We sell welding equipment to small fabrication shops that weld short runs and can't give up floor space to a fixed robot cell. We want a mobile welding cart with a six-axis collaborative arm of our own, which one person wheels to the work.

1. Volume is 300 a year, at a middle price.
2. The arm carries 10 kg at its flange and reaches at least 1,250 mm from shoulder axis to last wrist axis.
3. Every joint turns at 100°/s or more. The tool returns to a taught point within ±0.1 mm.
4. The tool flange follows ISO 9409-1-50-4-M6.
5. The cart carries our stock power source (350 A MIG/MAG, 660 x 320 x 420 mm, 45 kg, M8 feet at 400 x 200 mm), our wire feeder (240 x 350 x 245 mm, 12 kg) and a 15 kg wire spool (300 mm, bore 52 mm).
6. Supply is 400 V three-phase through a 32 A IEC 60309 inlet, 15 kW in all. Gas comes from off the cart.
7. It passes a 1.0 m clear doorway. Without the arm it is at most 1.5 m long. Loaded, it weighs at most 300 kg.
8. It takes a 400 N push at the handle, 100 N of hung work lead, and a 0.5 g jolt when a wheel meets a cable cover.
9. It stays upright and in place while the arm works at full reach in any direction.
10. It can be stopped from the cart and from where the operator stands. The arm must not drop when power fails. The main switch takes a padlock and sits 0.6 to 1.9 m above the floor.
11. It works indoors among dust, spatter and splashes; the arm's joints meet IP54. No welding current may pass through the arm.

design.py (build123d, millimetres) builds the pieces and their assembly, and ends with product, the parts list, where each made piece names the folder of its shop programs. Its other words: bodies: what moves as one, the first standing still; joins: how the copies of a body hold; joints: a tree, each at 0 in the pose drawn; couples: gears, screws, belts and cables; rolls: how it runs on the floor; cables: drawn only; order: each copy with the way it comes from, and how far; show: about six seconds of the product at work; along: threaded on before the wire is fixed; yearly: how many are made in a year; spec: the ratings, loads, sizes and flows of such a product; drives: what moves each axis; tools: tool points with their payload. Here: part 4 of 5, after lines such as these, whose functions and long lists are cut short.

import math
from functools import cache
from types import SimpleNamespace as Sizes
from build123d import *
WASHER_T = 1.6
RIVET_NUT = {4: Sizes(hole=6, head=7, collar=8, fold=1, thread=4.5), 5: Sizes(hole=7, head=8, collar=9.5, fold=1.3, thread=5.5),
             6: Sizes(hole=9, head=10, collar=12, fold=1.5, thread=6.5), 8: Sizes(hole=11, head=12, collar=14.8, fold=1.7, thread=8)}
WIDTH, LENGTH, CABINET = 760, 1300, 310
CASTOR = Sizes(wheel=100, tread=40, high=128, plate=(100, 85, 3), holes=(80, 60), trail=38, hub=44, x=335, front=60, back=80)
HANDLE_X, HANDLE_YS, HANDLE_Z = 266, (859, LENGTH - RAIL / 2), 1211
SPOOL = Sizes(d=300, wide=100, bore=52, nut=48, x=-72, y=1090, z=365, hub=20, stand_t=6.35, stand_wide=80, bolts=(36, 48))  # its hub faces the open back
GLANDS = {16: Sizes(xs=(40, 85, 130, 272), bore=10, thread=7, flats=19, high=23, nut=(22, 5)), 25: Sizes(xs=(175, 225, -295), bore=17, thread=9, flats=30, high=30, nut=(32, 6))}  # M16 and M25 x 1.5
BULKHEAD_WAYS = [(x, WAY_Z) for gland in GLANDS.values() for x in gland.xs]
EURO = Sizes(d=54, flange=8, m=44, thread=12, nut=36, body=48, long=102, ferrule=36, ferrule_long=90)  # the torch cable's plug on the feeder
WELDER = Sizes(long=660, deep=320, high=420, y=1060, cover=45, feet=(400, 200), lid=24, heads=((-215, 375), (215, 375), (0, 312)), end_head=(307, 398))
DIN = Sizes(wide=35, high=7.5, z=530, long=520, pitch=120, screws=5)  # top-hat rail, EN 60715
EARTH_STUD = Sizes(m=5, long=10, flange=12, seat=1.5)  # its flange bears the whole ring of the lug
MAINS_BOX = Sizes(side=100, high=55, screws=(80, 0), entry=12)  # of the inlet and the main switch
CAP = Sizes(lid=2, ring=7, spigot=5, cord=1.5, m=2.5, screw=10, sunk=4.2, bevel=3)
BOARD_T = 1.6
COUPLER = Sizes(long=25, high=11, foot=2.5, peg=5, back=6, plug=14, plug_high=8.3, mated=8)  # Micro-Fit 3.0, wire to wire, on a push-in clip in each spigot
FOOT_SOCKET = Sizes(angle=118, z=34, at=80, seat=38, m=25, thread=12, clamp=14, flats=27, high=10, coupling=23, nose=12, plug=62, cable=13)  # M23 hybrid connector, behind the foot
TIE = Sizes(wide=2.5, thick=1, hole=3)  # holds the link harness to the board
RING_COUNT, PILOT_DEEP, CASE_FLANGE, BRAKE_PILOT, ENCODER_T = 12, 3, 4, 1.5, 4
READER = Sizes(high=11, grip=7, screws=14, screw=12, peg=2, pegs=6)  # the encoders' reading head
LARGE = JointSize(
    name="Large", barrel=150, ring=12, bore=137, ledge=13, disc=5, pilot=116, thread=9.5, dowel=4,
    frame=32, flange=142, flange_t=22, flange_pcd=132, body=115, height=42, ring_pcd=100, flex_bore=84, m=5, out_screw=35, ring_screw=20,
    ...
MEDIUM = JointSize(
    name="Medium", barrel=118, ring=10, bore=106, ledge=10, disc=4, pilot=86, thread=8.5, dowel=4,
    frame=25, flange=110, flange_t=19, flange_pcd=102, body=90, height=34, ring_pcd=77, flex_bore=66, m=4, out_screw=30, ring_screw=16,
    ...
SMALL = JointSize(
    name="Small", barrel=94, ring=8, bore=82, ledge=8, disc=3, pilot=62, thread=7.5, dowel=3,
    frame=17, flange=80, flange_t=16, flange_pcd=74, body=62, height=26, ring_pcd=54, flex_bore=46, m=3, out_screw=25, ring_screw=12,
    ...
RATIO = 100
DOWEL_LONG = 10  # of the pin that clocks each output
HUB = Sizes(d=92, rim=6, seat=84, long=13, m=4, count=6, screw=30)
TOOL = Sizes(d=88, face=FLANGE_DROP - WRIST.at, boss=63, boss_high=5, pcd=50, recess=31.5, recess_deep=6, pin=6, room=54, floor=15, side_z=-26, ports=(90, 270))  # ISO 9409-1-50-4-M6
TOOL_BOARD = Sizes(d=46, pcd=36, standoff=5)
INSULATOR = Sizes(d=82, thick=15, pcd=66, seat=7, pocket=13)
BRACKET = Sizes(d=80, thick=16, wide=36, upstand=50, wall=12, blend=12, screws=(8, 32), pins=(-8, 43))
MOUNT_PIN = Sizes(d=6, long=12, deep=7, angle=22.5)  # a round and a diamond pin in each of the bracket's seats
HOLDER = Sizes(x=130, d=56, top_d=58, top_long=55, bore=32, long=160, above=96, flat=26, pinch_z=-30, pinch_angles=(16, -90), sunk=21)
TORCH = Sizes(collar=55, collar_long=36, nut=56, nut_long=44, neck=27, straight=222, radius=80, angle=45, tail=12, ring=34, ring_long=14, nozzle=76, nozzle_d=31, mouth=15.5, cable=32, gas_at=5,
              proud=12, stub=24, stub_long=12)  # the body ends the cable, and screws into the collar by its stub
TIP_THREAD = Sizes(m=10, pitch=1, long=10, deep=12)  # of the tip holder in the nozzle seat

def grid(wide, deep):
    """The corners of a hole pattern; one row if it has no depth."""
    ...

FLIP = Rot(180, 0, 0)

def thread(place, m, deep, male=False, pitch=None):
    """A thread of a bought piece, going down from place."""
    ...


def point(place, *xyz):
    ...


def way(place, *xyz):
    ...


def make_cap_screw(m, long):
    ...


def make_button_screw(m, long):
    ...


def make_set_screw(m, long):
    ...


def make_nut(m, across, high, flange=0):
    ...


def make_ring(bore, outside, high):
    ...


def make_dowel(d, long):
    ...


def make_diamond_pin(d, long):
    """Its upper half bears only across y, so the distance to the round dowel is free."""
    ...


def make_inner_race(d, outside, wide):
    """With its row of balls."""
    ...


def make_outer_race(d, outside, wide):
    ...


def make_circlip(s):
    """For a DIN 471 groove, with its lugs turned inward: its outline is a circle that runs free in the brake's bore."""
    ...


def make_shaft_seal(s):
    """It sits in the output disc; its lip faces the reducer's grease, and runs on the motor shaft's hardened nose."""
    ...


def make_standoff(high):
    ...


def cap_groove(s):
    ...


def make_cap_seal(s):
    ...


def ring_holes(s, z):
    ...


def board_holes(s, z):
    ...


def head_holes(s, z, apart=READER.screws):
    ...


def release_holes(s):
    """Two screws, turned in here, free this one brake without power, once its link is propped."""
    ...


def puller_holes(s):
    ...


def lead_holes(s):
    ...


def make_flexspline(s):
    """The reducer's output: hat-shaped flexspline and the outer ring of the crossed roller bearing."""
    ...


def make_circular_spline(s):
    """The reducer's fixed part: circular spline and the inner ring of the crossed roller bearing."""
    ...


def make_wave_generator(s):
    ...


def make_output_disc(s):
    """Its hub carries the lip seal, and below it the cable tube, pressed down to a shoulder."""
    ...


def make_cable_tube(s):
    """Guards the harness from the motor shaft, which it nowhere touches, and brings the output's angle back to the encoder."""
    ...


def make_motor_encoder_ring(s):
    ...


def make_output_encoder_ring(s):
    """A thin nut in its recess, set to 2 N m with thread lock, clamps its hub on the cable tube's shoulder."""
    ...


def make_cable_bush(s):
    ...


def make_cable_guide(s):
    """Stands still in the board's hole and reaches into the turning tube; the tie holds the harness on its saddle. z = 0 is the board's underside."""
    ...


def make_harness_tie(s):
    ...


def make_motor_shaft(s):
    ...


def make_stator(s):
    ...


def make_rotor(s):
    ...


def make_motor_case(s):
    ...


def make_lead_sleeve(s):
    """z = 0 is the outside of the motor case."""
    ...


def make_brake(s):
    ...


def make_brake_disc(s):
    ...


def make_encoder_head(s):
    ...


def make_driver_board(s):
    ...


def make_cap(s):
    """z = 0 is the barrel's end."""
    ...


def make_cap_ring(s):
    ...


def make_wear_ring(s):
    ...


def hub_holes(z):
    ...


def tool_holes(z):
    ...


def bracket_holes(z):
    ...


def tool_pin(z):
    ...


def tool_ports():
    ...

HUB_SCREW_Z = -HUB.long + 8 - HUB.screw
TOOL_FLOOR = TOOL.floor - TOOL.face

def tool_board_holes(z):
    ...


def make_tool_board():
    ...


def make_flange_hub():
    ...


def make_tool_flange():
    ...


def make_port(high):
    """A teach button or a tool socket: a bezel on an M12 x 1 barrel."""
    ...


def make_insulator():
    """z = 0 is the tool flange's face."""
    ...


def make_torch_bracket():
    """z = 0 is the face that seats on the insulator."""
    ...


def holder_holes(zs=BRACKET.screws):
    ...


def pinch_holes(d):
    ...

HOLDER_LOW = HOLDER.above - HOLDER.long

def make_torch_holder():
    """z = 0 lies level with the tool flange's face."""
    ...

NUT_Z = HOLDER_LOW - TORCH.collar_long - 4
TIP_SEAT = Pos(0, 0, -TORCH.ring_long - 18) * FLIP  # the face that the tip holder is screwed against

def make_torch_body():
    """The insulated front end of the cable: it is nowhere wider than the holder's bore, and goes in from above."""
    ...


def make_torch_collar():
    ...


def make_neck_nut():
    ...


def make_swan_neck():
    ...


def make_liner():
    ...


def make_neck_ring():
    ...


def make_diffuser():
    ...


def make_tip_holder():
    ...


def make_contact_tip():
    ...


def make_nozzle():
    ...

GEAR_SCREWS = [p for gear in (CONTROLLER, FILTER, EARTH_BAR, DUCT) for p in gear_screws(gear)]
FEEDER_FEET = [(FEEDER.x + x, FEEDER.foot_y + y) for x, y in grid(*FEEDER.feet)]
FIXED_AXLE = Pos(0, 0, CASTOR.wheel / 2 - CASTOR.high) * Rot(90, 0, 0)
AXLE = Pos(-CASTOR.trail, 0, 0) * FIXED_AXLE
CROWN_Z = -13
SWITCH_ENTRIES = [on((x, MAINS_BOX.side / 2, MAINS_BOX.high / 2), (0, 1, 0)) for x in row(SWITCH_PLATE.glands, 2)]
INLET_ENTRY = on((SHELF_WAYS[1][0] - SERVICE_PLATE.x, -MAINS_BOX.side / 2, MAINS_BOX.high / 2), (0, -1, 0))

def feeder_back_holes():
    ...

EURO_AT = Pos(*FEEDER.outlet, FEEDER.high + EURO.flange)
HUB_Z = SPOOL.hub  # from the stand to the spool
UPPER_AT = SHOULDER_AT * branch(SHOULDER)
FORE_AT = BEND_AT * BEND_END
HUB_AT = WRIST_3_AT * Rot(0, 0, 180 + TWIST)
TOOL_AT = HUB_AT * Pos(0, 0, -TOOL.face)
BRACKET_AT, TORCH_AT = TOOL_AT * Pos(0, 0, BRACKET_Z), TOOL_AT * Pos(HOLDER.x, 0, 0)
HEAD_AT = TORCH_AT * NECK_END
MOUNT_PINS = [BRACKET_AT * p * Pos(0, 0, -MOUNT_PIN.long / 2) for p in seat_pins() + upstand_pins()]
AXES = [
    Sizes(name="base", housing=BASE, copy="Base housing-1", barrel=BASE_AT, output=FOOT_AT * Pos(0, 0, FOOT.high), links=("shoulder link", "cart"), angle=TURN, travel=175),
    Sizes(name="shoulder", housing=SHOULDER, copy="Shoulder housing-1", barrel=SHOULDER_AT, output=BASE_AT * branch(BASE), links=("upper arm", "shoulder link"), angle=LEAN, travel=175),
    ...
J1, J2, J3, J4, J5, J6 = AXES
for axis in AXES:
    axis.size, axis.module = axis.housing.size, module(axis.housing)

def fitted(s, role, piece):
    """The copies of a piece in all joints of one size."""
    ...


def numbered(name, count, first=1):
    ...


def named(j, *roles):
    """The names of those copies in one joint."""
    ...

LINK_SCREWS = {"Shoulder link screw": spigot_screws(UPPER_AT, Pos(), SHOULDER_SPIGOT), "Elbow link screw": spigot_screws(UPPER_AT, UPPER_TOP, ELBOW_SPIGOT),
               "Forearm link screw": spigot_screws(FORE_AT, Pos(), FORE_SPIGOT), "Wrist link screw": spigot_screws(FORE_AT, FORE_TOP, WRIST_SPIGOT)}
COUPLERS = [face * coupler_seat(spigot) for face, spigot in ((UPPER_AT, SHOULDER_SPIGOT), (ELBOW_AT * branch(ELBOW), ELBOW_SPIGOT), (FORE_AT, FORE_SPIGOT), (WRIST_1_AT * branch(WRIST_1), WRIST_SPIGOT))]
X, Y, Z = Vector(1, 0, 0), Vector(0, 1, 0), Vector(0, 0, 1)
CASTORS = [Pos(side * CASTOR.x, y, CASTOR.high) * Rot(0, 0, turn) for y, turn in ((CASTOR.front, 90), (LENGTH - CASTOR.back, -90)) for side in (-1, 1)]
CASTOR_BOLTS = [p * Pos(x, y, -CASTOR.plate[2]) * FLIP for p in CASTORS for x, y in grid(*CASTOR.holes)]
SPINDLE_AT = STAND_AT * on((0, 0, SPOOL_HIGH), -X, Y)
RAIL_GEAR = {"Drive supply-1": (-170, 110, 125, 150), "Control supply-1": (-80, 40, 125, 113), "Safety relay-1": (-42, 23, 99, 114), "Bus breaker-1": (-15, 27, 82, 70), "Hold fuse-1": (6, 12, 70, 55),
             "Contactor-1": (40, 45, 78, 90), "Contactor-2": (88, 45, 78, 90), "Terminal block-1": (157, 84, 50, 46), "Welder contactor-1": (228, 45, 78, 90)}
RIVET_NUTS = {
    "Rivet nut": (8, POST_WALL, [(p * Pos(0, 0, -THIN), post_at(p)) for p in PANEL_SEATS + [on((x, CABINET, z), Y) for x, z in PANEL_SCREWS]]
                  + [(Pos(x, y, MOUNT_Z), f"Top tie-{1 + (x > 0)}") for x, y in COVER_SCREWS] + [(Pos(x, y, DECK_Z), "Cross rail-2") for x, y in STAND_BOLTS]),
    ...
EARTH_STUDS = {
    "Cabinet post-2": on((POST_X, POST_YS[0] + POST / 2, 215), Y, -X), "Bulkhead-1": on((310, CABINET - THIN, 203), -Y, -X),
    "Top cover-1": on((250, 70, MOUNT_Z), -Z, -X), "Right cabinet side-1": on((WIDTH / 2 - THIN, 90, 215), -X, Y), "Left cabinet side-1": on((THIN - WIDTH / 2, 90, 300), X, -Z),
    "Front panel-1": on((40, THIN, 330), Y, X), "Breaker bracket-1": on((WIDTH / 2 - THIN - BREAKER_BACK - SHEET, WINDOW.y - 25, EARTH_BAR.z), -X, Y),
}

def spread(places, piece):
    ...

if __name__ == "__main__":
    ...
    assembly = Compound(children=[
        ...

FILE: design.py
        *fitted(LARGE, "case screw", make_cap_screw(LARGE.case_m, LARGE.case_screw)),  # Large case screw
        *fitted(LARGE, "brake", make_brake(LARGE)),  # Large brake
        *fitted(LARGE, "brake disc", make_brake_disc(LARGE)),  # Large brake disc
        *fitted(LARGE, "brake screw", make_cap_screw(3, LARGE.brake_screw)),  # Large brake screw
        *fitted(LARGE, "motor encoder ring", make_motor_encoder_ring(LARGE)),  # Large motor encoder ring
        *fitted(LARGE, "output encoder ring", make_output_encoder_ring(LARGE)),  # Large output encoder ring
        *fitted(LARGE, "encoder head", make_encoder_head(LARGE)),  # Large encoder head
        *fitted(LARGE, "encoder screw", make_cap_screw(2.5, READER.screw)),  # Large encoder screw
        *fitted(LARGE, "standoff", make_standoff(LARGE.standoff)),  # Large standoff
        *fitted(LARGE, "driver board", make_driver_board(LARGE)),  # Large driver board
        *fitted(LARGE, "harness tie", make_harness_tie(LARGE)),  # Large harness tie
        *fitted(LARGE, "board screw", make_cap_screw(3, 6)),  # Large board screw
        *fitted(LARGE, "cap seal", make_cap_seal(LARGE)),  # Large cap seal
        *fitted(LARGE, "cap", make_cap(LARGE)),  # Large cap
        *fitted(LARGE, "cap ring", make_cap_ring(LARGE)),  # Large cap ring
        *fitted(LARGE, "cap screw", make_cap_screw(CAP.m, CAP.screw)),  # Large cap screw
        *fitted(MEDIUM, "output dowel", make_dowel(MEDIUM.dowel, DOWEL_LONG)),  # Medium output dowel
        *fitted(MEDIUM, "output disc", make_output_disc(MEDIUM)),  # Medium output disc
        *fitted(MEDIUM, "cable tube", make_cable_tube(MEDIUM)),  # Medium cable tube
        *fitted(MEDIUM, "cable bush", make_cable_bush(MEDIUM)),  # Medium cable bush
        *fitted(MEDIUM, "flexspline", make_flexspline(MEDIUM)),  # Medium flexspline
        *fitted(MEDIUM, "circular spline", make_circular_spline(MEDIUM)),  # Medium circular spline
        *fitted(MEDIUM, "wave generator", make_wave_generator(MEDIUM)),  # Medium wave generator
        *fitted(MEDIUM, "output screw", make_cap_screw(MEDIUM.m, MEDIUM.out_screw)),  # Medium output screw
        *fitted(MEDIUM, "ring screw", make_cap_screw(MEDIUM.m, MEDIUM.ring_screw)),  # Medium ring screw
        *fitted(MEDIUM, "wave screw", make_cap_screw(MEDIUM.wave_m, MEDIUM.wave_screw)),  # Medium wave screw
        *fitted(MEDIUM, "wear ring", make_wear_ring(MEDIUM)),  # Medium wear ring
        *fitted(MEDIUM, "motor shaft", make_motor_shaft(MEDIUM)),  # Medium motor shaft
        *fitted(MEDIUM, "front bearing inner ring", make_inner_race(*MEDIUM.front)),  # Medium front bearing inner ring
        *fitted(MEDIUM, "front bearing outer ring", make_outer_race(*MEDIUM.front)),  # Medium front bearing outer ring
        *fitted(MEDIUM, "rear bearing inner ring", make_inner_race(*MEDIUM.rear)),  # Medium rear bearing inner ring
        *fitted(MEDIUM, "rear bearing outer ring", make_outer_race(*MEDIUM.rear)),  # Medium rear bearing outer ring
        *fitted(MEDIUM, "circlip", make_circlip(MEDIUM)),  # Medium circlip
        *fitted(MEDIUM, "shaft seal", make_shaft_seal(MEDIUM)),  # Medium shaft seal
        *fitted(MEDIUM, "encoder nut", make_nut(MEDIUM.nut.m, MEDIUM.nut.flats, MEDIUM.nut.high)),  # Medium encoder nut
        *fitted(MEDIUM, "cable guide", make_cable_guide(MEDIUM)),  # Medium cable guide
        *fitted(MEDIUM, "rotor", make_rotor(MEDIUM)),  # Medium rotor
        *fitted(MEDIUM, "stator", make_stator(MEDIUM)),  # Medium stator
        *fitted(MEDIUM, "motor case", make_motor_case(MEDIUM)),  # Medium motor case
        *fitted(MEDIUM, "lead sleeve", make_lead_sleeve(MEDIUM)),  # Medium lead sleeve
        *fitted(MEDIUM, "case screw", make_cap_screw(MEDIUM.case_m, MEDIUM.case_screw)),  # Medium case screw
        *fitted(MEDIUM, "brake", make_brake(MEDIUM)),  # Medium brake
        *fitted(MEDIUM, "brake disc", make_brake_disc(MEDIUM)),  # Medium brake disc
        *fitted(MEDIUM, "brake screw", make_cap_screw(3, MEDIUM.brake_screw)),  # Medium brake screw
        *fitted(MEDIUM, "motor encoder ring", make_motor_encoder_ring(MEDIUM)),  # Medium motor encoder ring
        *fitted(MEDIUM, "output encoder ring", make_output_encoder_ring(MEDIUM)),  # Medium output encoder ring
        *fitted(MEDIUM, "encoder head", make_encoder_head(MEDIUM)),  # Medium encoder head
        *fitted(MEDIUM, "encoder screw", make_cap_screw(2.5, READER.screw)),  # Medium encoder screw
        *fitted(MEDIUM, "standoff", make_standoff(MEDIUM.standoff)),  # Medium standoff
        *fitted(MEDIUM, "driver board", make_driver_board(MEDIUM)),  # Medium driver board
        *fitted(MEDIUM, "harness tie", make_harness_tie(MEDIUM)),  # Medium harness tie
        *fitted(MEDIUM, "board screw", make_cap_screw(3, 6)),  # Medium board screw
        *fitted(MEDIUM, "cap seal", make_cap_seal(MEDIUM)),  # Medium cap seal
        *fitted(MEDIUM, "cap", make_cap(MEDIUM)),  # Medium cap
        *fitted(MEDIUM, "cap ring", make_cap_ring(MEDIUM)),  # Medium cap ring
        *fitted(MEDIUM, "cap screw", make_cap_screw(CAP.m, CAP.screw)),  # Medium cap screw
        *fitted(SMALL, "output dowel", make_dowel(SMALL.dowel, DOWEL_LONG)),  # Small output dowel
        *fitted(SMALL, "output disc", make_output_disc(SMALL)),  # Small output disc
        *fitted(SMALL, "cable tube", make_cable_tube(SMALL)),  # Small cable tube
        *fitted(SMALL, "cable bush", make_cable_bush(SMALL)),  # Small cable bush
        *fitted(SMALL, "flexspline", make_flexspline(SMALL)),  # Small flexspline
        *fitted(SMALL, "circular spline", make_circular_spline(SMALL)),  # Small circular spline
        *fitted(SMALL, "wave generator", make_wave_generator(SMALL)),  # Small wave generator
        *fitted(SMALL, "output screw", make_cap_screw(SMALL.m, SMALL.out_screw)),  # Small output screw
        *fitted(SMALL, "ring screw", make_cap_screw(SMALL.m, SMALL.ring_screw)),  # Small ring screw
        *fitted(SMALL, "wave screw", make_cap_screw(SMALL.wave_m, SMALL.wave_screw)),  # Small wave screw
        *fitted(SMALL, "wear ring", make_wear_ring(SMALL)),  # Small wear ring
        *fitted(SMALL, "motor shaft", make_motor_shaft(SMALL)),  # Small motor shaft
        *fitted(SMALL, "front bearing inner ring", make_inner_race(*SMALL.front)),  # Small front bearing inner ring
        *fitted(SMALL, "front bearing outer ring", make_outer_race(*SMALL.front)),  # Small front bearing outer ring
        *fitted(SMALL, "rear bearing inner ring", make_inner_race(*SMALL.rear)),  # Small rear bearing inner ring
        *fitted(SMALL, "rear bearing outer ring", make_outer_race(*SMALL.rear)),  # Small rear bearing outer ring
        *fitted(SMALL, "circlip", make_circlip(SMALL)),  # Small circlip
        *fitted(SMALL, "shaft seal", make_shaft_seal(SMALL)),  # Small shaft seal
        *fitted(SMALL, "encoder nut", make_nut(SMALL.nut.m, SMALL.nut.flats, SMALL.nut.high)),  # Small encoder nut
        *fitted(SMALL, "cable guide", make_cable_guide(SMALL)),  # Small cable guide
        *fitted(SMALL, "rotor", make_rotor(SMALL)),  # Small rotor
        *fitted(SMALL, "stator", make_stator(SMALL)),  # Small stator
        *fitted(SMALL, "motor case", make_motor_case(SMALL)),  # Small motor case
        *fitted(SMALL, "lead sleeve", make_lead_sleeve(SMALL)),  # Small lead sleeve
        *fitted(SMALL, "case screw", make_cap_screw(SMALL.case_m, SMALL.case_screw)),  # Small case screw
        *fitted(SMALL, "brake", make_brake(SMALL)),  # Small brake
        *fitted(SMALL, "brake disc", make_brake_disc(SMALL)),  # Small brake disc
        *fitted(SMALL, "brake screw", make_cap_screw(3, SMALL.brake_screw)),  # Small brake screw
        *fitted(SMALL, "motor encoder ring", make_motor_encoder_ring(SMALL)),  # Small motor encoder ring
        *fitted(SMALL, "output encoder ring", make_output_encoder_ring(SMALL)),  # Small output encoder ring
        *fitted(SMALL, "encoder head", make_encoder_head(SMALL)),  # Small encoder head
        *fitted(SMALL, "encoder screw", make_cap_screw(2.5, READER.screw)),  # Small encoder screw
        *fitted(SMALL, "standoff", make_standoff(SMALL.standoff)),  # Small standoff
        *fitted(SMALL, "driver board", make_driver_board(SMALL)),  # Small driver board
        *fitted(SMALL, "harness tie", make_harness_tie(SMALL)),  # Small harness tie
        *fitted(SMALL, "board screw", make_cap_screw(3, 6)),  # Small board screw
        *fitted(SMALL, "cap seal", make_cap_seal(SMALL)),  # Small cap seal
        *fitted(SMALL, "cap", make_cap(SMALL)),  # Small cap
        *fitted(SMALL, "cap ring", make_cap_ring(SMALL)),  # Small cap ring
        *fitted(SMALL, "cap screw", make_cap_screw(CAP.m, CAP.screw)),  # Small cap screw
        HUB_AT * make_flange_hub(),  # Flange hub-1
        HUB_AT * Pos(0, 0, 0.1 - HUB.long) * make_ring(HUB.seat + 0.2, TOOL.d + 1, HUB.long - HUB.rim - 0.2),  # Light ring-1
        HUB_AT * make_tool_flange(),  # Tool flange-1
        *spread([HUB_AT * p * FLIP for p in hub_holes(HUB_SCREW_Z)], make_cap_screw(HUB.m, HUB.screw)),  # Tool flange screw
        HUB_AT * tool_ports()[0] * make_port(2),  # Teach button-1
        HUB_AT * tool_ports()[1] * make_port(4),  # Tool socket-1
        *spread([HUB_AT * p for p in tool_board_holes(0)], make_standoff(TOOL_BOARD.standoff)),  # Tool board standoff
        HUB_AT * Pos(0, 0, TOOL_FLOOR + TOOL_BOARD.standoff) * make_tool_board(),  # Tool board-1
        *spread([HUB_AT * p for p in tool_board_holes(TOOL_BOARD.standoff + BOARD_T)], make_cap_screw(3, 5)),  # Tool board screw
        TOOL_AT * tool_pin(-5) * make_dowel(TOOL.pin, 12),  # Tool dowel-1
        TOOL_AT * make_insulator(),  # Insulating disc-1
        *spread([TOOL_AT * p * FLIP for p in tool_holes(-INSULATOR.seat)], make_ring(6.4, 12, WASHER_T)),  # Insulator washer
        *spread([TOOL_AT * p * FLIP for p in tool_holes(-INSULATOR.seat - WASHER_T)], make_button_screw(6, 16)),  # Insulator screw
        BRACKET_AT * make_torch_bracket(),  # Torch bracket-1
        *spread(MOUNT_PINS[::2], make_dowel(MOUNT_PIN.d, MOUNT_PIN.long)),  # Mount dowel
        *spread(MOUNT_PINS[1::2], make_diamond_pin(MOUNT_PIN.d, MOUNT_PIN.long)),  # Mount diamond pin
        *spread([BRACKET_AT * p * FLIP for p in bracket_holes(-BRACKET.thick)], make_ring(6.4, 12, WASHER_T)),  # Bracket washer
        *spread([BRACKET_AT * p * FLIP for p in bracket_holes(-BRACKET.thick - WASHER_T)], make_cap_screw(6, 30)),  # Bracket screw
        TORCH_AT * make_torch_holder(),  # Torch holder-1
        *spread([TORCH_AT * p * Pos(0, 0, BRACKET.wall) for p in holder_holes()], make_cap_screw(6, 20)),  # Holder screw
        TORCH_AT * pinch_holes(HOLDER.bore + 2 * 10)[0] * make_set_screw(16, 10),  # Front pinch screw-1
        TORCH_AT * pinch_holes(HOLDER.bore + 2 * 16)[1] * make_button_screw(10, 16),  # Side pinch screw-1
        TORCH_AT * make_torch_body(),  # Torch body-1
        TORCH_AT * make_torch_collar(),  # Torch collar-1
        TORCH_AT * make_neck_nut(),  # Neck nut-1
        TORCH_AT * make_swan_neck(),  # Swan neck-1
        TORCH_AT * make_liner(),  # Wire liner-1
        HEAD_AT * make_neck_ring(),  # Nozzle seat-1
        HEAD_AT * make_diffuser(),  # Gas diffuser-1
        HEAD_AT * make_tip_holder(),  # Tip holder-1
        HEAD_AT * make_contact_tip(),  # Contact tip-1
        HEAD_AT * make_nozzle(),  # Gas nozzle-1
    ])


# ================================================================ pieces
WHITE, TEAL, ORANGE, GREY = "#ecebe8 paint", "#38b6b8 paint", "#e8592a paint", "#9a9ca2 plastic"
STEEL, DC01, GALVANISED, ALUMINIUM, CAST = "mild steel S235", "steel DC01", "galvanised steel DX51D", "aluminium 6061-T6", "aluminium A356"  # the castings are heat treated to T6


def made(material, finish, *names, **more):
    return {name: {"folder": name.lower().replace(" ", "_"), "material": material, "finish": finish, **more} for name in names}


def standard(part, *names, **more):
    return {name: {"bought": part, **more} for name in names}


def unit(part, material, finish, grams, **more):
    return {"bought": part, "material": material, "finish": finish, "grams": grams, **more}


def standoff(high):
    return unit(f"male-female hexagon standoff M3 x {high} + 6, 5.5 across flats, brass", "brass", "brass", round(0.22 * high, 1), threads=[thread(Pos(), 3, 6, male=True), thread(Pos(0, 0, high), 3, min(high - 0.5, 6))])


def rivet_nut(m, wall):
    n = RIVET_NUT[m]
    return unit(f"blind rivet nut M{m}, countersunk, sheet 1.5-4, steel", "zinc steel", "zinc steel", round(m**2 / 12, 1), threads=[thread(Pos(0, 0, -wall - n.fold), m, n.thread)], set=True)


def gland(name, m):
    g = GLANDS[m]
    part = f"cable gland M{m} x 1.5 with locknut, cables to {g.bore} mm, nylon, IP68"
    return {name: unit(part, "PA6", "grey plastic", round(m**2 / 35), threads=[thread(Pos(), m, g.thread, male=True, pitch=1.5)]),
            f"{name} nut": unit(part, "PA6", "grey plastic", round(m / 8), threads=[thread(Pos(0, 0, g.nut[1]), m, g.nut[1], pitch=1.5)])}


def coupler(link, ways):
    part = f"Micro-Fit 3.0 wire-to-wire connector pair, {ways} ways, 8.5 A a contact, keyed and latched, on a ribbed push-in clip for a {COUPLER.peg} hole"
    return {f"{link} socket": unit(part, "PA6", "black plastic", round(ways / 2.5)), f"{link} plug": unit(part, "PA6", "black plastic", round(ways / 4))}


def joint_pieces(s):
    reducer = f"strain wave reducer, {s.series}hollow hat unit {s.frame} with crossed roller bearing and seals, {RATIO} to 1, {s.gear_nm} N m, bore {s.wave_pilot}"
    motor = f"frameless servo motor {s.stator} x {s.stack}, bore {s.rotor}, 48 V, {s.motor_nm} N m, {s.speed * RATIO // 6} rpm"
    brake = f"spring-applied brake {s.brake_nm} N m, 48 V, hollow, {s.brake} x {s.brake_high}, with threads for release screws"
    front, rear = (f"thin section ball bearing {d} x {outside} x {wide}, radial, sealed on both sides" for d, outside, wide in (s.front, s.rear))
    tube = f"{s.name} cable tube"
    race = lambda size: round(0.0022 * (size[1] ** 2 - size[0] ** 2) * size[2])
    pieces = {
        "output disc": (ALUMINIUM, "aluminium"), "motor shaft": ("alloy steel 42CrMo4", "bright steel"), "motor case": (ALUMINIUM, "aluminium"),
        "wear ring": ("acetal (POM)", "#77787c plastic"), "cap": (ALUMINIUM, WHITE), "cap ring": (ALUMINIUM, ORANGE), "driver board": ("FR4", "green"), "cable guide": ("PA12", "white plastic"),
        "cable tube": made("stainless steel 304", "stainless steel", tube, threads=[thread(Pos(0, 0, s.z_mouth), s.nut.m, s.nut.high + 1, male=True, pitch=s.nut.pitch)])[tube],
        "flexspline": unit(reducer, "alloy steel", "grey steel", s.grams[0]),
        "circular spline": unit(reducer, "alloy steel", "grey steel", s.grams[1], threads=[thread(p, s.m, 2 * s.m) for p in ring_holes(s, s.z_ring)]),
        "wave generator": unit(reducer, "alloy steel", "bright steel", s.grams[2]),
        "stator": unit(motor, "laminated silicon steel and copper", "copper", s.grams[3]), "rotor": unit(motor, "steel ring with neodymium magnets", "nickel", s.grams[4]),
        "brake": unit(brake, STEEL, "zinc steel", s.grams[5], threads=[thread(p, 3, 7) for p in board_holes(s, s.z_head) + release_holes(s)] + [thread(p, 2.5, 6) for p in head_holes(s, s.z_head)]),
        "brake disc": unit(brake, "steel with friction linings", "black", round(0.013 * ((s.brake_pcd - 15) ** 2 - s.brake_seat**2))),
        "front bearing inner ring": unit(front, "bearing steel", "bright steel", race(s.front)), "front bearing outer ring": unit(front, "bearing steel", "bright steel", race(s.front)),
        "rear bearing inner ring": unit(rear, "bearing steel", "bright steel", race(s.rear)), "rear bearing outer ring": unit(rear, "bearing steel", "bright steel", race(s.rear)),
        "encoder nut": unit(f"thin panel nut M{s.nut.m} x {s.nut.pitch}, hexagon {s.nut.flats}, {s.nut.high} thick, brass", "brass", "brass", round(s.nut.m**2 / 100, 1),
                            threads=[thread(Pos(0, 0, s.nut.high), s.nut.m, s.nut.high, pitch=s.nut.pitch)]),
        "shaft seal": unit("radial shaft lip seal {} x {} x {}, springless, FKM".format(*s.seal), "rubber FKM", "black rubber", round(s.seal[0] / 12, 1)),
        "harness tie": unit(f"cable tie {TIE.wide} x 100, nylon", "nylon PA6", "black plastic", 0.1),
        "circlip": unit(f"inverted-lug shaft circlip AV {s.rear[0]} x {s.clip[1]}", "spring steel", "blackened spring steel", round(s.rear[0] / 8), flexible=True),
        "motor encoder ring": unit(f"absolute magnetic encoder ring {s.encoder}, bore {s.encoder_seat}, 17 bit", STEEL, "black", round(s.encoder * 0.6), threads=[thread(p, 3, ENCODER_T) for p in puller_holes(s)]),
        "output encoder ring": unit(f"absolute magnetic encoder ring {s.encoder}, bore {s.nut.m}, 19 bit", STEEL, "black", round(s.encoder**2 / 78)),
        "encoder head": unit(f"two-track absolute encoder reading head for rings {s.encoder}, 3.3 V, SPI", "PBT", "black plastic", 6),
        "cable bush": unit(f"flanged nylon bush for a {s.bush_lip:g} hole", "nylon PA6", "black plastic", round(s.tube / 40, 1)),
        "lead sleeve": unit(f"silicone sleeve {s.lead_hole:g} x 0.5", "silicone", "black rubber", 0.05),
        "standoff": standoff(s.standoff), "output dowel": {"bought": f"ISO2338 {s.dowel}x{DOWEL_LONG}"}, "cap seal": {"bought": f"ORING {cap_groove(s):g}x{CAP.cord}", "material": "rubber NBR"},
        **{role: {"bought": f"ISO4762 M{m}x{long}"} for role, m, long in (("output screw", s.m, s.out_screw), ("ring screw", s.m, s.ring_screw), ("wave screw", s.wave_m, s.wave_screw), ("case screw", s.case_m, s.case_screw),
                                                                         ("brake screw", 3, s.brake_screw), ("encoder screw", 2.5, READER.screw), ("board screw", 3, 6), ("cap screw", CAP.m, CAP.screw))},
    }
    return {f"{s.name} {role}": made(*entry, f"{s.name} {role}")[f"{s.name} {role}"] if isinstance(entry, tuple) else entry for role, entry in pieces.items()}


FRONT_CASTOR, REAR_CASTOR = "heavy-duty castor, fixed, grey polyurethane wheel 100 x 40, 250 kg", "heavy-duty castor, swivelling, with wheel and swivel brake, grey polyurethane wheel 100 x 40, 250 kg"
MIG_TORCH, POWER_SOURCE = "robot MIG torch 350 A, air cooled, 45 degree neck, 1.2 mm wire, with clocking pin and front-loading liner", "inverter MIG/MAG power source 350 A, 400 V three-phase, with robot interface, weld enable input and plugs"
SPOOL_HOLDER, STOP_STATION = "spool holder with friction brake and insulating cover for 300 mm spools", "emergency stop station, 22 mm button, 2 NC, 24 V"
RESET_STATION, FILTER_FAN = "push button station, 22 mm blue reset button, 1 NO, 24 V", "snap-in filter fan 125 x 125, cut-out 92 x 92, 24 V 3 W"
BIG_BREAKER, SMALL_BREAKER, RING_TERMINAL = "circuit breaker 3 pole + N C32, 400 V", "circuit breaker 2 pole C10, 230 V", "crimp ring terminal M5, yellow, 4-6 mm2"
MAIN_SWITCH = "enclosed main switch-disconnector, 4 pole, 400 V 40 A, padlockable"
BUTTON_BOX = "hand-held pendant with emergency stop 2 NC and three-position enabling switch, 24 V, magnet back, 5 m cord"
ARM_CONNECTOR, EURO_CONNECTOR = "screened M23 hybrid connector, 4 power contacts 30 A and 4 signal contacts, IP67", "Euro central plug with union nut and ferrule, ready on its cable"
WIRE_FEEDER = "four-roll robot wire feeder 24 V with gas valve and Euro socket"
pieces = {
    **made(STEEL, WHITE, "Side rail", "End rail", "Cross rail", "Castor pad", "Cabinet post", "Top rail", "Top tie", "Arm plate", "Handle post", "Rear handle post", "Handle cross rail", "Service rail", "Service plate", "Switch plate", "Handle side rail", "Spool stand"),
    **made(DC01, WHITE, "Floor", "Shelf", "Front panel", "Top cover", "Right cabinet side", "Left cabinet side", "Feeder deck", "Feeder bracket"),
    **made(DC01, TEAL, "Right side panel", "Left side panel", "Edge strip"), **made(STEEL, "#d8352a paint", "Hook"),
    **made(GALVANISED, "zinc steel", "Bulkhead", "Electrical plate", "Breaker bracket"),
    **made(CAST, WHITE, "Base housing", "Shoulder housing", "Elbow housing", "First wrist housing", "Wrist housing", "Upper arm", "Elbow", "Forearm"),
    **made(ALUMINIUM, WHITE, "Foot"), **made(ALUMINIUM, "aluminium", "Flange hub", "Tool flange", "Torch bracket", "Torch holder"),
    **made("silicone", GREY, "Shoulder collar"), **made("silicone", "#ecebe8 plastic", "Elbow seam band", "Forearm seam band", "Wrist seam band"),
    **made("phenolic laminate", "#2e2e34 plastic", "Insulating disc"), **made("FR4", "green", "Tool board"),
    **joint_pieces(LARGE), **joint_pieces(MEDIUM), **joint_pieces(SMALL),
    # The screws of arm, torch mount, castors, switchgear and spool stand go in with medium-strength thread lock
    **standard("ISO7089 M8", "Panel washer"), **standard("ISO7089 M6", "Insulator washer", "Bracket washer"), **standard("ISO7380 M8x16", "Panel screw", "Side panel screw"), **standard("ISO7380 M8x16", "Cover screw", finish="blackened steel"),
    **standard("ISO7380 M6x16", "Bulkhead screw", "Flange screw", "Plate screw", "Front deck screw", "Insulator screw"), **standard("ISO7380 M6x10", "Feeder screw"), **standard("ISO7380 M5x16", "Hook screw", "Service screw", "Rear deck screw", "Panel lip screw"),
    **standard("ISO7380 M4x10", "Rail screw", "Gear screw", "Window screw", "Feeder bracket screw", "Duct screw"), **standard("ISO7380 M4x6", "Clip screw"), **standard("ISO4762 M5x10", "Post screw"),
    **standard("ISO4017 M8x12", "Castor bolt", "Power source bolt"), **standard("ISO4017 M8x25", "Stand bolt"), **standard("ISO4762 M10x25", "Spindle screw"), **standard("ISO4762 M8x30", "Foot bolt"),
    **standard("ISO2338 8x20", "Foot dowel"), **standard("ISO2338 6x12", "Tool dowel", "Mount dowel"), **standard("ISO10642 M6x16", "Shoulder link screw"), **standard("ISO10642 M5x12", "Elbow link screw", "Forearm link screw"),
    **standard("ISO10642 M4x10", "Wrist link screw"), **standard("ISO4762 M4x30", "Tool flange screw"), **standard("ISO4762 M3x5", "Tool board screw"),
    **standard("ISO4762 M6x30", "Bracket screw"), **standard("ISO4762 M6x20", "Holder screw"), **standard("ISO4026 M16x10", "Front pinch screw", finish="blackened steel"), **standard("ISO7380 M10x16", "Side pinch screw"),
    **{name: rivet_nut(m, wall) for name, (m, wall, _) in RIVET_NUTS.items()}, **gland("Signal gland", 16), **gland("Mains gland", 25), **coupler("Upper arm", 12), **coupler("Forearm", 8),
    "Box gland": unit(f"cable gland M25 x 1.5, cables to {GLANDS[25].bore} mm, nylon, IP68", "PA6", "grey plastic", 18, threads=[thread(Pos(), 25, GLANDS[25].thread, male=True, pitch=1.5)]),
    "Foot socket": unit(f"{ARM_CONNECTOR}, panel socket with cable clamp", "brass", "nickel", 75,
                        threads=[thread(Pos(), FOOT_SOCKET.m, FOOT_SOCKET.thread, male=True, pitch=1.5), thread(Pos(0, 0, FOOT_SOCKET.high + FOOT_SOCKET.nose), FOOT_SOCKET.coupling, FOOT_SOCKET.nose, male=True, pitch=1)]),
    "Foot plug": unit(f"{ARM_CONNECTOR}, cable plug with gland", "brass", "nickel", 110, threads=[thread(Pos(0, 0, FOOT_SOCKET.high + 2) * FLIP, FOOT_SOCKET.coupling, FOOT_SOCKET.nose - 2, pitch=1)]),
    "Tool board standoff": standoff(TOOL_BOARD.standoff), "Foot diamond pin": unit("hardened diamond locating pin 8 x 20, ground to m6", "bearing steel", "bright steel", 6),
    "Mount diamond pin": unit("hardened diamond locating pin 6 x 12, ground to m6", "bearing steel", "bright steel", 2),
    "Earth stud": unit("earthing weld stud M5 x 10 with a 12 mm flange, steel 4.8, copper plated", "steel", "copper", 2.6, threads=[thread(Pos(0, 0, EARTH_STUD.long), EARTH_STUD.m, EARTH_STUD.long - 2, male=True)]),
    "Earth lug": unit(RING_TERMINAL, "copper, tinned", "tin", 1.41), "Earth lug sleeve": unit(RING_TERMINAL, "pvc", "yellow plastic", 0.19),
    "Earth nut": unit("serrated flange nut M5, class 8, zinc plated, DIN 6923", "zinc steel", "zinc steel", 1.8, threads=[thread(Pos(0, 0, 5), EARTH_STUD.m, 5)]),
    "End stop": unit("slide-on end clamp with locking screw for top-hat rail 35, 9.5 wide", "PA6", "grey plastic", 12),
    "Tube plug": unit("ribbed tube end plug for square tube 38.1 x 2.1", "polyethylene", "#d8d8dc plastic", 9),
    "Front castor fork": unit(FRONT_CASTOR, "zinc steel", "zinc steel", 400), "Front castor wheel": unit(FRONT_CASTOR, "rubber", "#77787c plastic", 236),
    "Rear castor plate": unit(REAR_CASTOR, "zinc steel", "zinc steel", 295), "Rear castor fork": unit(REAR_CASTOR, "zinc steel", "zinc steel", 360), "Rear castor wheel": unit(REAR_CASTOR, "rubber", "#77787c plastic", 236),
    "Plate grommet": unit("rubber grommet 25 x 19 x 3", "rubber", "black rubber", 2), "Post grommet": unit("rubber grommet 20 x 15 x 2", "rubber", "black rubber", 1.3),
    "Floor duct": unit("slotted wiring duct 40 x 40", "PVC", "grey plastic", 260), "Clamp pad": unit("self-adhesive insulating pad 130 x 1, polycarbonate, flame retardant", "PC V0", "black plastic", 16),
    "Clamp keeper": unit("self-adhesive steel counter plate for magnets, 80 x 2", "zinc steel", "zinc steel", 79),
    "Vent filter": unit("snap-in cabinet filter with louvres, 125 x 125, cut-out 92 x 92", "ABS", "#d9d8d0 plastic", 120), "Fan filter": unit(FILTER_FAN, "ABS", "#d9d8d0 plastic", 120), "Fan": unit(FILTER_FAN, "PBT", "black plastic", 90),
    "Gear rail": unit("top-hat rail EN 60715 35 x 7.5, 520 long", "zinc steel", "zinc steel", 180), "Breaker rail": unit("top-hat rail EN 60715 35 x 7.5, 136 long", "zinc steel", "zinc steel", 47),
    "Drive supply": unit("rail-mounted power supply 230 V to 48 V, 20 A, 30 A peak", "aluminium", "#3f8fc0 paint", 2470), "Control supply": unit("rail-mounted power supply 230 V to 24 V, 5 A", "aluminium", "#3fa9b0 paint", 600),
    "Safety relay": unit("two-channel safety relay 24 V, manual reset, feedback loop, instant and delayed contacts", "PA6", "#e6c417 plastic", 200),
    "Contactor": unit("contactor 48 V DC 40 A, two poles and mirror contact, coil 24 V", "PA6", "#3a3c40 plastic", 480),
    "Welder contactor": unit("contactor 400 V 40 A, three poles and mirror contact, coil 24 V", "PA6", "#3a3c40 plastic", 520),
    "Bus breaker": unit("circuit breaker 1 pole B20, 60 V DC, with auxiliary switch 2 NO", "PA6", "#e4e2d6 plastic", 160), "Hold fuse": unit("rail fuse terminal with 5 x 20 fuse T 3.15 A", "PA6", "grey plastic", 25),
    "Terminal block": unit("rail terminal block, 16 ways, 32 A", "PA6", "grey plastic", 160), "Controller": unit("robot controller 48 V and 24 V, CAN, Ethernet, 16 inputs, 16 outputs, with brake chopper", "aluminium", "#55585e paint", 2100),
    "Mains filter": unit("mains filter 230 V 10 A", "zinc steel", "zinc steel", 250), "Earth bar": unit("brass earth bar, 12 ways", "brass", "brass", 130), "Wire duct": unit("slotted wiring duct 25 x 40", "PVC", "grey plastic", 180),
    "Main breaker": unit(BIG_BREAKER, "PA6", "#e4e2d6 plastic", 330), "Main breaker toggle": unit(BIG_BREAKER, "PA6", "#1d5fb0 plastic", 8),
    "Control breaker": unit(SMALL_BREAKER, "PA6", "#e4e2d6 plastic", 220), "Control breaker toggle": unit(SMALL_BREAKER, "PA6", "#1d5fb0 plastic", 5),
    "Emergency stop box": unit(STOP_STATION, "PC", "#e6c417 plastic", 130), "Emergency stop button": unit(STOP_STATION, "PC", "#c0281e plastic", 30),
    "Reset box": unit(RESET_STATION, "PC", "grey plastic", 130), "Reset button": unit(RESET_STATION, "PC", "#1d5fb0 plastic", 15), "Network socket": unit("sealed RJ45 socket in a surface box, for the teach tablet", "PC", "grey plastic", 140),
    "Pendant": unit(BUTTON_BOX, "ABS with neodymium magnets", "#e6c417 plastic", 320), "Pendant stop button": unit(BUTTON_BOX, "PC", "#c0281e plastic", 25),
    "Main switch": unit(MAIN_SWITCH, "PC", "#e6c417 plastic", 380, threads=[thread(p, 25, MAINS_BOX.entry, pitch=1.5) for p in SWITCH_ENTRIES]), "Main switch handle": unit(MAIN_SWITCH, "PA6", "#c0281e plastic", 35),
    "Mains inlet": unit("surface inlet IEC 60309, 400 V 32 A, 3P+N+PE", "PA6", "#c0281e plastic", 380, threads=[thread(INLET_ENTRY, 25, MAINS_BOX.entry, pitch=1.5)]), "Gas inlet": unit("gas quick coupling in a surface box", "PA6", "grey plastic", 160),
    "Power source case": unit(POWER_SOURCE, "steel", "#0f3566 paint", 41000, threads=[thread(Pos(x, y, 0) * FLIP, 8, 15) for x, y in grid(*WELDER.feet)]), "Power source end": unit(POWER_SOURCE, "ABS", "black plastic", 2000),
    "Weld plug": unit(POWER_SOURCE, "brass in a rubber boot", "black rubber", 190), "Control plug": unit(POWER_SOURCE, "PA6", "black plastic", 40),
    "Spool cover": unit(SPOOL_HOLDER, "PP", "black plastic", 520), "Spool lid": unit(SPOOL_HOLDER, "PP", "black plastic", 380),
    "Wire feeder": unit(WIRE_FEEDER, "steel", "#11639c paint", 12000, threads=[thread(p, 6, 12) for p in [Pos(x, y, 0) * FLIP for x, y in FEEDER_FEET] + feeder_back_holes()]
                        + [thread(EURO_AT * Pos(0, 0, EURO.thread), EURO.m, EURO.thread, male=True, pitch=2)]),
    "Feeder coupling": unit(WIRE_FEEDER, "PA6", "#c0281e plastic", 12), "Feeder name plate": unit(WIRE_FEEDER, "aluminium", "aluminium", 7),
    "Torch plug": unit(EURO_CONNECTOR, "PA6", "black plastic", 220, threads=[thread(FLIP, EURO.m, EURO.thread, pitch=2)]), "Torch plug ferrule": unit(EURO_CONNECTOR, "stainless steel", "stainless steel", 130),
    "Spool spindle": unit(SPOOL_HOLDER, "steel", "zinc steel", 700, threads=[thread(FLIP, 10, 22)]),
    "Spool hub": unit(SPOOL_HOLDER, "PA6", "black plastic", 250, threads=[thread(Pos(0, 0, HUB_Z + SPOOL.wide + 12), SPOOL.nut, 14, male=True, pitch=3)]),
    "Spool nut": unit(SPOOL_HOLDER, "PA6", "black plastic", 30, threads=[thread(Pos(0, 0, 12), SPOOL.nut, 12, pitch=3)]), "Work clamp": unit("welding earth clamp 400 A, switchable pot magnet", "neodymium magnet in a steel pot", "brass", 550),
    "Wire spool": unit("welding wire 1.2 mm, 15 kg on a 300 mm spool", "steel", "copper", 15700),

    "Upper arm strap": unit("hook-and-loop cable strap 18 x 600", "webbing", "black fabric", 20), "Forearm strap": unit("hook-and-loop cable strap 18 x 450", "webbing", "black fabric", 15),
    "Light ring": unit("addressable LED status light ring 12 V 1 W, 89 x 84", "PC", "#cfe9dc plastic", 8),
    "Teach button": unit("sealed push button 12 mm, momentary, to 24 V", "stainless steel", "#303236 paint", 9, threads=[thread(Pos(), 12, 18, male=True, pitch=1)]),
    "Tool socket": unit("M12 panel socket, 8 pins", "brass", "nickel", 12, threads=[thread(Pos(), 12, 18, male=True, pitch=1)]),
    "Torch body": unit("robot MIG torch cable 350 A, 3 m, with a 32 mm insulated front end", "brass in an insulating sleeve", "black plastic", 350, threads=[thread(Pos(0, 0, HOLDER_LOW), TORCH.stub, TORCH.stub_long, male=True, pitch=1.5)]),
    "Torch collar": unit(MIG_TORCH, "aluminium", "aluminium", 290, threads=[thread(Pos(0, 0, NUT_Z), 44, 22, male=True, pitch=1.5), thread(Pos(0, 0, HOLDER_LOW), TORCH.stub, TORCH.stub_long + 1, pitch=1.5)]),
    "Neck nut": unit(MIG_TORCH, "PA6-GF30", "#d8404a plastic", 50, threads=[thread(Pos(0, 0, NUT_Z), 44, 26, pitch=1.5)]),
    "Swan neck": unit(MIG_TORCH, "copper in a stainless jacket", "stainless steel", 560), "Wire liner": unit(MIG_TORCH, "spring steel", "steel", 45), "Gas diffuser": unit(MIG_TORCH, "ceramic", "#d9d2c0 paint", 5),
    "Nozzle seat": unit(MIG_TORCH, "brass", "brass", 90, threads=[thread(Pos(0, 0, -TORCH.ring_long), 25, 18, male=True, pitch=1.5), thread(TIP_SEAT, TIP_THREAD.m, TIP_THREAD.deep, pitch=TIP_THREAD.pitch)]),
    "Tip holder": unit(MIG_TORCH, "copper", "copper", 25, threads=[thread(TIP_SEAT, TIP_THREAD.m, TIP_THREAD.long, male=True, pitch=TIP_THREAD.pitch), thread(Pos(0, 0, -TORCH.ring_long - 36), 8, 10)]),
    "Contact tip": unit(MIG_TORCH, "copper", "copper", 15, threads=[thread(Pos(0, 0, -TORCH.ring_long - 36), 8, 10, male=True)]),
    "Gas nozzle": unit(MIG_TORCH, "copper", "nickel", 130, threads=[thread(Pos(0, 0, -TORCH.ring_long), 25, 20, pitch=1.5)]),
}

# ================================================================ bodies, joints and drives
TORCH_PARTS = [f"{name}-1" for name in pieces if pieces[name].get("bought") == MIG_TORCH]
LINK_COPIES = {name: numbered(name, len(places)) for name, places in LINK_SCREWS.items()}
LINK_SOCKETS, LINK_PLUGS = (numbered(f"Upper arm {half}", 2) + numbered(f"Forearm {half}", 2) for half in ("socket", "plug"))
FOOT_PINS = ["Foot dowel-1", "Foot diamond pin-1"]
ALL_POSTS = numbered("Handle post", 2) + numbered("Rear handle post", 2)
SERVICE_GROMMETS, SHELF_GROMMETS = (numbered("Plate grommet", 2, len(BULKHEAD_WAYS) + first) for first in (1, 3))
MOUNT_PIN_COPIES = ["Mount dowel-1", "Mount diamond pin-1", "Mount dowel-2", "Mount diamond pin-2"]
CASTOR_NAMES = [(end, k) for end in ("Front", "Rear") for k in (1, 2)]
bodies = {
    "cart": ["Side rail-1"], "shoulder link": [], "wrist link 1": [], "wrist link 2": [], "spool": ["Spool hub-1", "Spool nut-1", "Wire spool-1"],
    "upper arm": ["Upper arm-1", "Shoulder collar-1", "Elbow seam band-1", "Upper arm strap-1", *numbered("Clip screw", 2), *LINK_SOCKETS[:2], *LINK_PLUGS[:2], *LINK_COPIES["Shoulder link screw"], *LINK_COPIES["Elbow link screw"]],
    "forearm": ["Elbow-1", "Forearm-1", "Forearm seam band-1", "Wrist seam band-1", "Forearm strap-1", *LINK_SOCKETS[2:], *LINK_PLUGS[2:], *LINK_COPIES["Forearm link screw"], *LINK_COPIES["Wrist link screw"]],
    "tool": ["Flange hub-1", "Light ring-1", "Tool flange-1", "Teach button-1", "Tool socket-1", "Tool board-1", "Tool dowel-1", "Insulating disc-1", "Torch bracket-1", "Torch holder-1", "Torch body-1", "Front pinch screw-1", "Side pinch screw-1",
             *numbered("Tool flange screw", HUB.count), *numbered("Tool board standoff", 2), *numbered("Tool board screw", 2), *numbered("Insulator washer", 4), *numbered("Insulator screw", 4), *numbered("Bracket washer", 4), *numbered("Bracket screw", 4), *numbered("Holder screw", 2), *MOUNT_PIN_COPIES, *TORCH_PARTS],
}
joints, couples, drives, joins = [], [], [], []


def hinge(name, on_body, moves, place, **more):
    joints.append({"name": name, "type": "hinge", "on": on_body, "moves": moves, "at": point(place), "axis": way(place, 0, 0, 1), **more})


# Each range is that of the bare arm. The controller keeps the links off each other and off the cart, and with the torch on
# it holds wrist 3 to where the holder clears the wrist, about 110 degrees one way and 140 the other
for j in AXES:
    s, (barrel, output), rotor = j.size, j.links, f"{j.name} rotor"
    barrel_moves = j in (J1, J2)
    bodies[rotor] = []
    bodies[barrel].append(j.copy)
    for role, (carrier, _) in j.module.items():
        bodies[{"barrel": barrel, "output": output, "rotor": rotor}[carrier]] += named(j, role)
    hinge(j.name, *((output, barrel) if barrel_moves else (barrel, output)), j.barrel * Pos(0, 0, s.disc + s.flange_t / 2), range=[round(-j.travel - j.angle, 1), round(j.travel - j.angle, 1)])
    hinge(rotor, barrel, rotor, j.barrel * Pos(0, 0, s.z_stack))
    couples.append({"follows": rotor, "drive": j.name, "ratio": RATIO if barrel_moves else -RATIO, "between": named(j, "wave generator", "flexspline"), "unit": True})
    drives.append({"joint": j.name, "by": named(j, "stator", "rotor"), "rated": s.rated, "peak": s.peak, "speed": s.speed, "brake": True})
    # The glue is retaining compound, of medium strength under the motor's encoder ring, which a puller draws by its two threads; the lead sleeves are set in silicone
    joins += [[*named(j, a, b), how] for a, b, how in (("cable tube", "output disc", "press"), ("motor encoder ring", "motor shaft", "glue"), ("rotor", "motor shaft", "glue"),
                                                       ("stator", "motor case", "glue"), ("front bearing inner ring", "motor shaft", "press"), ("rear bearing inner ring", "motor shaft", "press"), ("circlip", "motor shaft", "snap"),
                                                       ("shaft seal", "output disc", "press"), ("harness tie", "driver board", "tie"), ("harness tie", "cable guide", "tie"))]
    joins += [[sleeve, *named(j, "motor case"), "glue"] for sleeve in named(j, "lead sleeve")]
joins += [[*named(j, "output dowel"), link, "press"] for j, link in zip(AXES, ("Foot-1", J1.copy, "Elbow-1", J5.copy, J6.copy, "Flange hub-1"))]
# The front castors are fixed, so they take the arm's turning moment sideways, 1.2 m from the rear pair: about 750 N m at a friction of 0.6.
for (end, k), place in zip(CASTOR_NAMES, CASTORS):
    fork, wheel = f"rear fork {k}" if end == "Rear" else "cart", f"{end.lower()} wheel {k}"
    if end == "Rear":
        bodies[fork] = [f"Rear castor fork-{k}"]
        hinge(fork, "cart", fork, place * Pos(0, 0, CROWN_Z))
    bodies[wheel] = [f"{end} castor wheel-{k}"]
    hinge(wheel, fork, wheel, place * (AXLE if end == "Rear" else FIXED_AXLE))
hinge("spool", "cart", "spool", SPINDLE_AT * Pos(0, 0, HUB_Z), holds_by=["Spool hub-1", "Spool spindle-1"])


def welds(piece, *others):
    return [[piece, other, "weld"] for other in others]


# MAG fillet and butt welds; floor, shelf and edge strips are stitch welded
for k, (rail, front, rear) in enumerate((("Side rail-2", 1, 3), ("Side rail-1", 2, 4)), 1):
    joins += welds(rail, *numbered("End rail", 2), *numbered("Cross rail", 3), f"Castor pad-{front}", f"Castor pad-{rear}", f"Cabinet post-{front}", f"Cabinet post-{rear}", "Floor-1")
    joins += welds(f"Top rail-{k}", *numbered("Cabinet post", 2, 2 * k - 1), *numbered("Top tie", 2), "Arm plate-1") + welds(f"End rail-{k}", *numbered("Castor pad", 2, 2 * k - 1))
    joins += welds(f"Handle post-{k}", "Cross rail-3", "Handle cross rail-1", "Handle cross rail-2", "Service rail-1", f"Handle side rail-{k}", f"Handle side rail-{k + 2}")
    joins += welds(f"Rear handle post-{k}", "End rail-2", "Handle cross rail-3", "Handle cross rail-4", "Service rail-2", f"Handle side rail-{k}", f"Handle side rail-{k + 2}")
    joins += welds("Shelf-1", f"Handle side rail-{k}") + welds(f"Edge strip-{k}", ("Right", "Left")[k - 1] + " side panel-1")
joins += welds("Shelf-1", "Handle cross rail-4") + welds("Service plate-1", "Floor-1", "Shelf-1") + welds("Switch plate-1", "Service rail-2")
joins += [[f"Tube plug-{k}", post, "press"] for k, post in enumerate(ALL_POSTS, 1)]  # they grip by ribs, which are drawn as they lie when pressed flat
joins += [[socket, casting, "press"] for socket, casting in zip(LINK_SOCKETS, (J2.copy, J3.copy, "Elbow-1", J4.copy))]  # their clips grip by ribs too
joins += [[dowel, "Arm plate-1", "press"] for dowel in FOOT_PINS] + [[pin, "Torch bracket-1", "press"] for pin in MOUNT_PIN_COPIES]
joins += [[name, "Gear rail-1", "snap"] for name in RAIL_GEAR] + [[name, "Breaker rail-1", "snap"] for name in ("Main breaker-1", *numbered("Control breaker", 2))]
joins += [[f"{name}-{k}", wall, "stake"] for name, (*_, seats) in RIVET_NUTS.items() for k, (_, wall) in enumerate(seats, 1)] + [[stop, "Gear rail-1", "clamp"] for stop in numbered("End stop", 2)]
joins += [[grommet, "Electrical plate-1", "snap"] for grommet in numbered("Plate grommet", len(BULKHEAD_WAYS))] + [[f"Earth stud-{k}", wall, "weld"] for k, wall in enumerate(EARTH_STUDS, 1)]
joins += [[grommet, "Service plate-1", "snap"] for grommet in SERVICE_GROMMETS] + [[grommet, "Shelf-1", "snap"] for grommet in SHELF_GROMMETS] + [[grommet, "Rear handle post-2", "snap"] for grommet in numbered("Post grommet", 2)]
joins += [["Fan filter-1", "Right cabinet side-1", "snap"], ["Vent filter-1", "Left cabinet side-1", "snap"], ["Tool dowel-1", "Tool flange-1", "press"], ["Nozzle seat-1", "Swan neck-1", "solder"],
          ["Clamp pad-1", "Feeder deck-1", "glue"], ["Clamp keeper-1", "Clamp pad-1", "glue"], ["Work clamp-1", "Clamp keeper-1", "magnet"],  # parked over the pad, which keeps weld current out of the frame; for welding it sits on the work
          ["Pendant-1", "Feeder deck-1", "magnet"], ["Feeder name plate-1", "Wire feeder-1", "glue"], ["Spool lid-1", "Spool cover-1", "snap"],
          ["Shoulder collar-1", "Upper arm-1", "press"],  # stretched on, like the seam bands, and drawn at its free size
          ["Wire liner-1", "Torch body-1", "press"],  # a nut inside the bought torch holds its nipple
          ["Upper arm strap-1", "Upper arm-1", "tie"], ["Forearm strap-1", "Forearm-1", "tie"]]  # closed by hook and loop


# ================================================================ order of assembly
def put(copies, come=None, travel=60, *further, **more):
    """Copies come from one way and so far, or along several moves that lead outward."""
    step = {"put": [copies] if isinstance(copies, str) else copies, **more}
    if isinstance(travel, Vector):
        return {**step, "path": [list(move) for move in (come, travel, *further)]}
    return {**step, "from": [round(v, 5) for v in come], "travel": travel} if come else step


def each(copies, places, travel=30):
    return [put(copy, way(place, 0, 0, 1), travel) for copy, place in zip(copies, places)]


def group(name, steps, *moves):
    return [{"group": name, "steps": steps}, put("@" + name, *moves)]


def nut_steps(*walls):
    """The rivet nuts of those pieces, all that go in one way in one step."""
    ways = {}
    for name, (*_, seats) in RIVET_NUTS.items():
        for k, (place, wall) in enumerate(seats, 1):
            if wall.startswith(walls):
                ways.setdefault(tuple(way(place, 0, 0, 1)), []).append(f"{name}-{k}")
    return [put(nuts, come, 20) for come, nuts in ways.items()]


def earth_steps(wall):
    k = list(EARTH_STUDS).index(wall) + 1
    return [put([f"Earth {part}-{k}" for part in parts], way(EARTH_STUDS[wall], 0, 0, 1), 15) for parts in (["stud"], ["lug", "lug sleeve"], ["nut"])]


def earthed(wall, *steps):
    return [put(wall), *earth_steps(wall), *steps]


def joint_steps(j):
    """Reducer and housing go on the link that they drive. The motor is built and tested on the bench, where the press can back its shaft,
    and goes in from the cap end with its wave generator; its front bearing centres it before its nose meets the lip seal.
    The joint comes apart the same way, with no bond to break: board, reading head, the output encoder's nut and ring, motor, housing, reducer."""
    # Anaerobic flange sealant closes the grease chamber: on the output disc under the flexspline, on the circular spline under the ledge, and on the ring screws.
    # The harness is threaded through the tube first, with its plugs on. The board is plugged 50 above its seat, clear of the barrel, and turned by BOARD_TURN as it is lowered; cables have no step
    out, back, far = way(j.barrel, 0, 0, 1), way(j.barrel, 0, 0, -1), j.housing.end + 20
    rings = lambda bearing: [f"{bearing} bearing {side} ring" for side in ("inner", "outer")]
    steps = lambda come, *lists: [put(named(j, *roles), come, far) for roles in lists]
    motor = [put(named(j, "motor shaft")), *steps(back, rings("front")), *steps(out, ["rotor"]),
             *group(f"{j.name} stator", [put(named(j, "motor case")), put(named(j, "stator"), back, 60), *each(named(j, "lead sleeve"), [j.barrel * p for p in lead_holes(j.size)], 10)], out, far),
             *steps(out, rings("rear"), ["circlip"], ["brake", "brake disc"], ["brake screw"], ["motor encoder ring"]), *steps(back, ["wave generator"], ["wave screw"])]
    return [
        put(named(j, "output dowel"), out, 15), *group(f"{j.name} output", [put(named(j, "output disc")), *steps(out, ["cable bush"], ["cable tube"], ["shaft seal"])], out, 20),
        *steps(out, ["flexspline", "circular spline"], ["output screw"], ["wear ring"]), put(j.copy, out, far), *steps(out, ["ring screw"]), *group(f"{j.name} motor", motor, out, far),
        *steps(out, ["case screw"], ["output encoder ring"], ["encoder nut"], ["encoder head"], ["encoder screw"], ["standoff"]),
        *steps(out, ["driver board"], ["board screw"], ["cable guide"]), put(named(j, "harness tie"), in_place="tied"),
        *group(f"{j.name} cap", [put(named(j, "cap")), put(named(j, "cap seal"), back, 15)], out, 20), put(named(j, "cap ring"), out, 20), put(named(j, "cap screw"), out, 20),
    ]


def link_steps(screws):
    return each(LINK_COPIES[screws], LINK_SCREWS[screws], 20)


def coupler_steps(k):
    """A link's own harness has 130 of slack: it is plugged in the open, and the slack goes into the tube as the seam closes."""
    inward, out = Vector(way(COUPLERS[k], 0, 0, 1)), Vector(way(COUPLERS[k], 1, 0, 0))
    return [put(LINK_SOCKETS[k], inward * 8, out * 30), put(LINK_PLUGS[k], out, 15)]


def side_panel_steps(k, name, side):
    return [*group(name.lower(), [put(f"{name}-1"), put(f"Edge strip-{k}", Z, 20)], X * side, 60), put(numbered("Flange screw", 4, 4 * k - 3), Z, 20), put(numbered("Side panel screw", 2, 2 * k - 1), Y * 20, -X * side * 45, Z * 900),
            put(numbered("Panel lip screw", 3, 3 * k - 2), X * side, 20)]


UP_ARM, OUT_ARM, TOOL_UP, TOOL_DOWN = way(UPPER_AT, 0, 0, 1), way(FORE_AT, 0, 0, 1), way(TOOL_AT, 0, 0, 1), way(TOOL_AT, 0, 0, -1)
frame_steps = [
    put("Side rail-1"), put(numbered("End rail", 2), -X, 60), put(numbered("Cross rail", 3), -X, 20), put("Side rail-2", -X, 60), put(numbered("Castor pad", 4), -Z, 20),
    put(numbered("Cabinet post", 4), Z, 20), put(ALL_POSTS, Z, 20), *nut_steps("Cross rail"), put("Floor-1", Z, HANDLE_Z),
    put(numbered("Top rail", 2), Z, 20), put([*numbered("Top tie", 2), "Arm plate-1"], Z, 50),
    put(["Handle cross rail-1", "Service plate-1"], Z, 800), put(numbered("Handle side rail", 2), Z, 800), put("Shelf-1", Z, 760), put(["Service rail-1", "Handle cross rail-4"], Z, 700), put("Service rail-2", Z, 400), put("Switch plate-1", Z, 500),
    put(["Handle cross rail-2", "Handle cross rail-3"], Z, 260), put(numbered("Handle side rail", 2, 3), Z, 60),
    *nut_steps("Side rail", "Cabinet post", "Top rail", "Top tie", "Handle post", "Rear handle post", "Service", "Switch plate", "Floor"), *earth_steps("Cabinet post-2"),
    put(SERVICE_GROMMETS, -Y, 10), put(SHELF_GROMMETS, Z, 10), put(numbered("Post grommet", 2), -X, 10), put(numbered("Floor duct", 2), Z, 20), put(numbered("Duct screw", 4), Z, 15),
    put(numbered("Tube plug", 4), Z, 20), put(numbered("Post screw", 2), -X, 15), put(numbered("Post screw", 2, 3), X, 15),
    *[put([f"{end} castor {part}-{k}" for part in ("fork", "wheel", "plate")[:3 if end == "Rear" else 2]], -Z, 20) for end, k in CASTOR_NAMES],
    *[put([f"Castor bolt-{k}" for k, p in enumerate(CASTOR_BOLTS, 1) if (abs(p.position.X) > CASTOR.x) == outer and p.position.X * side > 0], -Z * 14, X * side * (60 if outer else -60), -Z * 100) for side in (-1, 1) for outer in (True, False)],
]
cabinet_steps = [
    *group("switchgear", [put("Electrical plate-1"), *nut_steps("Electrical plate"), put(numbered("Plate grommet", len(BULKHEAD_WAYS)), -Y, 10), put("Gear rail-1", -Y, 20), put(numbered("Rail screw", DIN.screws), -Y, 15), put("End stop-1", -X, 45), put("End stop-2", X, 385),
                          put(list(RAIL_GEAR), -Y, 20), put(["Controller-1", "Mains filter-1", "Earth bar-1", "Wire duct-1"], -Y, 160), put(numbered("Gear screw", len(GEAR_SCREWS)), -Y, 160)], -Y * 10, X * (WIDTH + 20)),
    put(numbered("Plate screw", 4), -Y, 20),
    *group("bulkhead", earthed("Bulkhead-1", put(numbered("Signal gland", 4) + numbered("Mains gland", 3), Y, 15), put(numbered("Signal gland nut", 4) + numbered("Mains gland nut", 3), -Y, 15)), Y, 20),
    *group("top cover", earthed("Top cover-1"), Z, 20), put(numbered("Cover screw", 4), Z, 20),
]
wrist_steps = [  # light ring and harness are plugged to the tool board through the hub's open bore, before the last joint closes it
    put("Flange hub-1"), put("Light ring-1", TOOL_DOWN, 20),
    *group("tool flange", [put("Tool flange-1"), put(numbered("Tool board standoff", 2), TOOL_UP, 40), put("Tool board-1", TOOL_UP, 40), put(numbered("Tool board screw", 2), TOOL_UP, 40),
                           *each(["Teach button-1", "Tool socket-1"], [HUB_AT * p for p in tool_ports()]), put("Tool dowel-1", TOOL_DOWN, 15)], TOOL_DOWN, 20), put(numbered("Tool flange screw", HUB.count), TOOL_DOWN, 45),
    *joint_steps(J6), *joint_steps(J5), *joint_steps(J4),
]
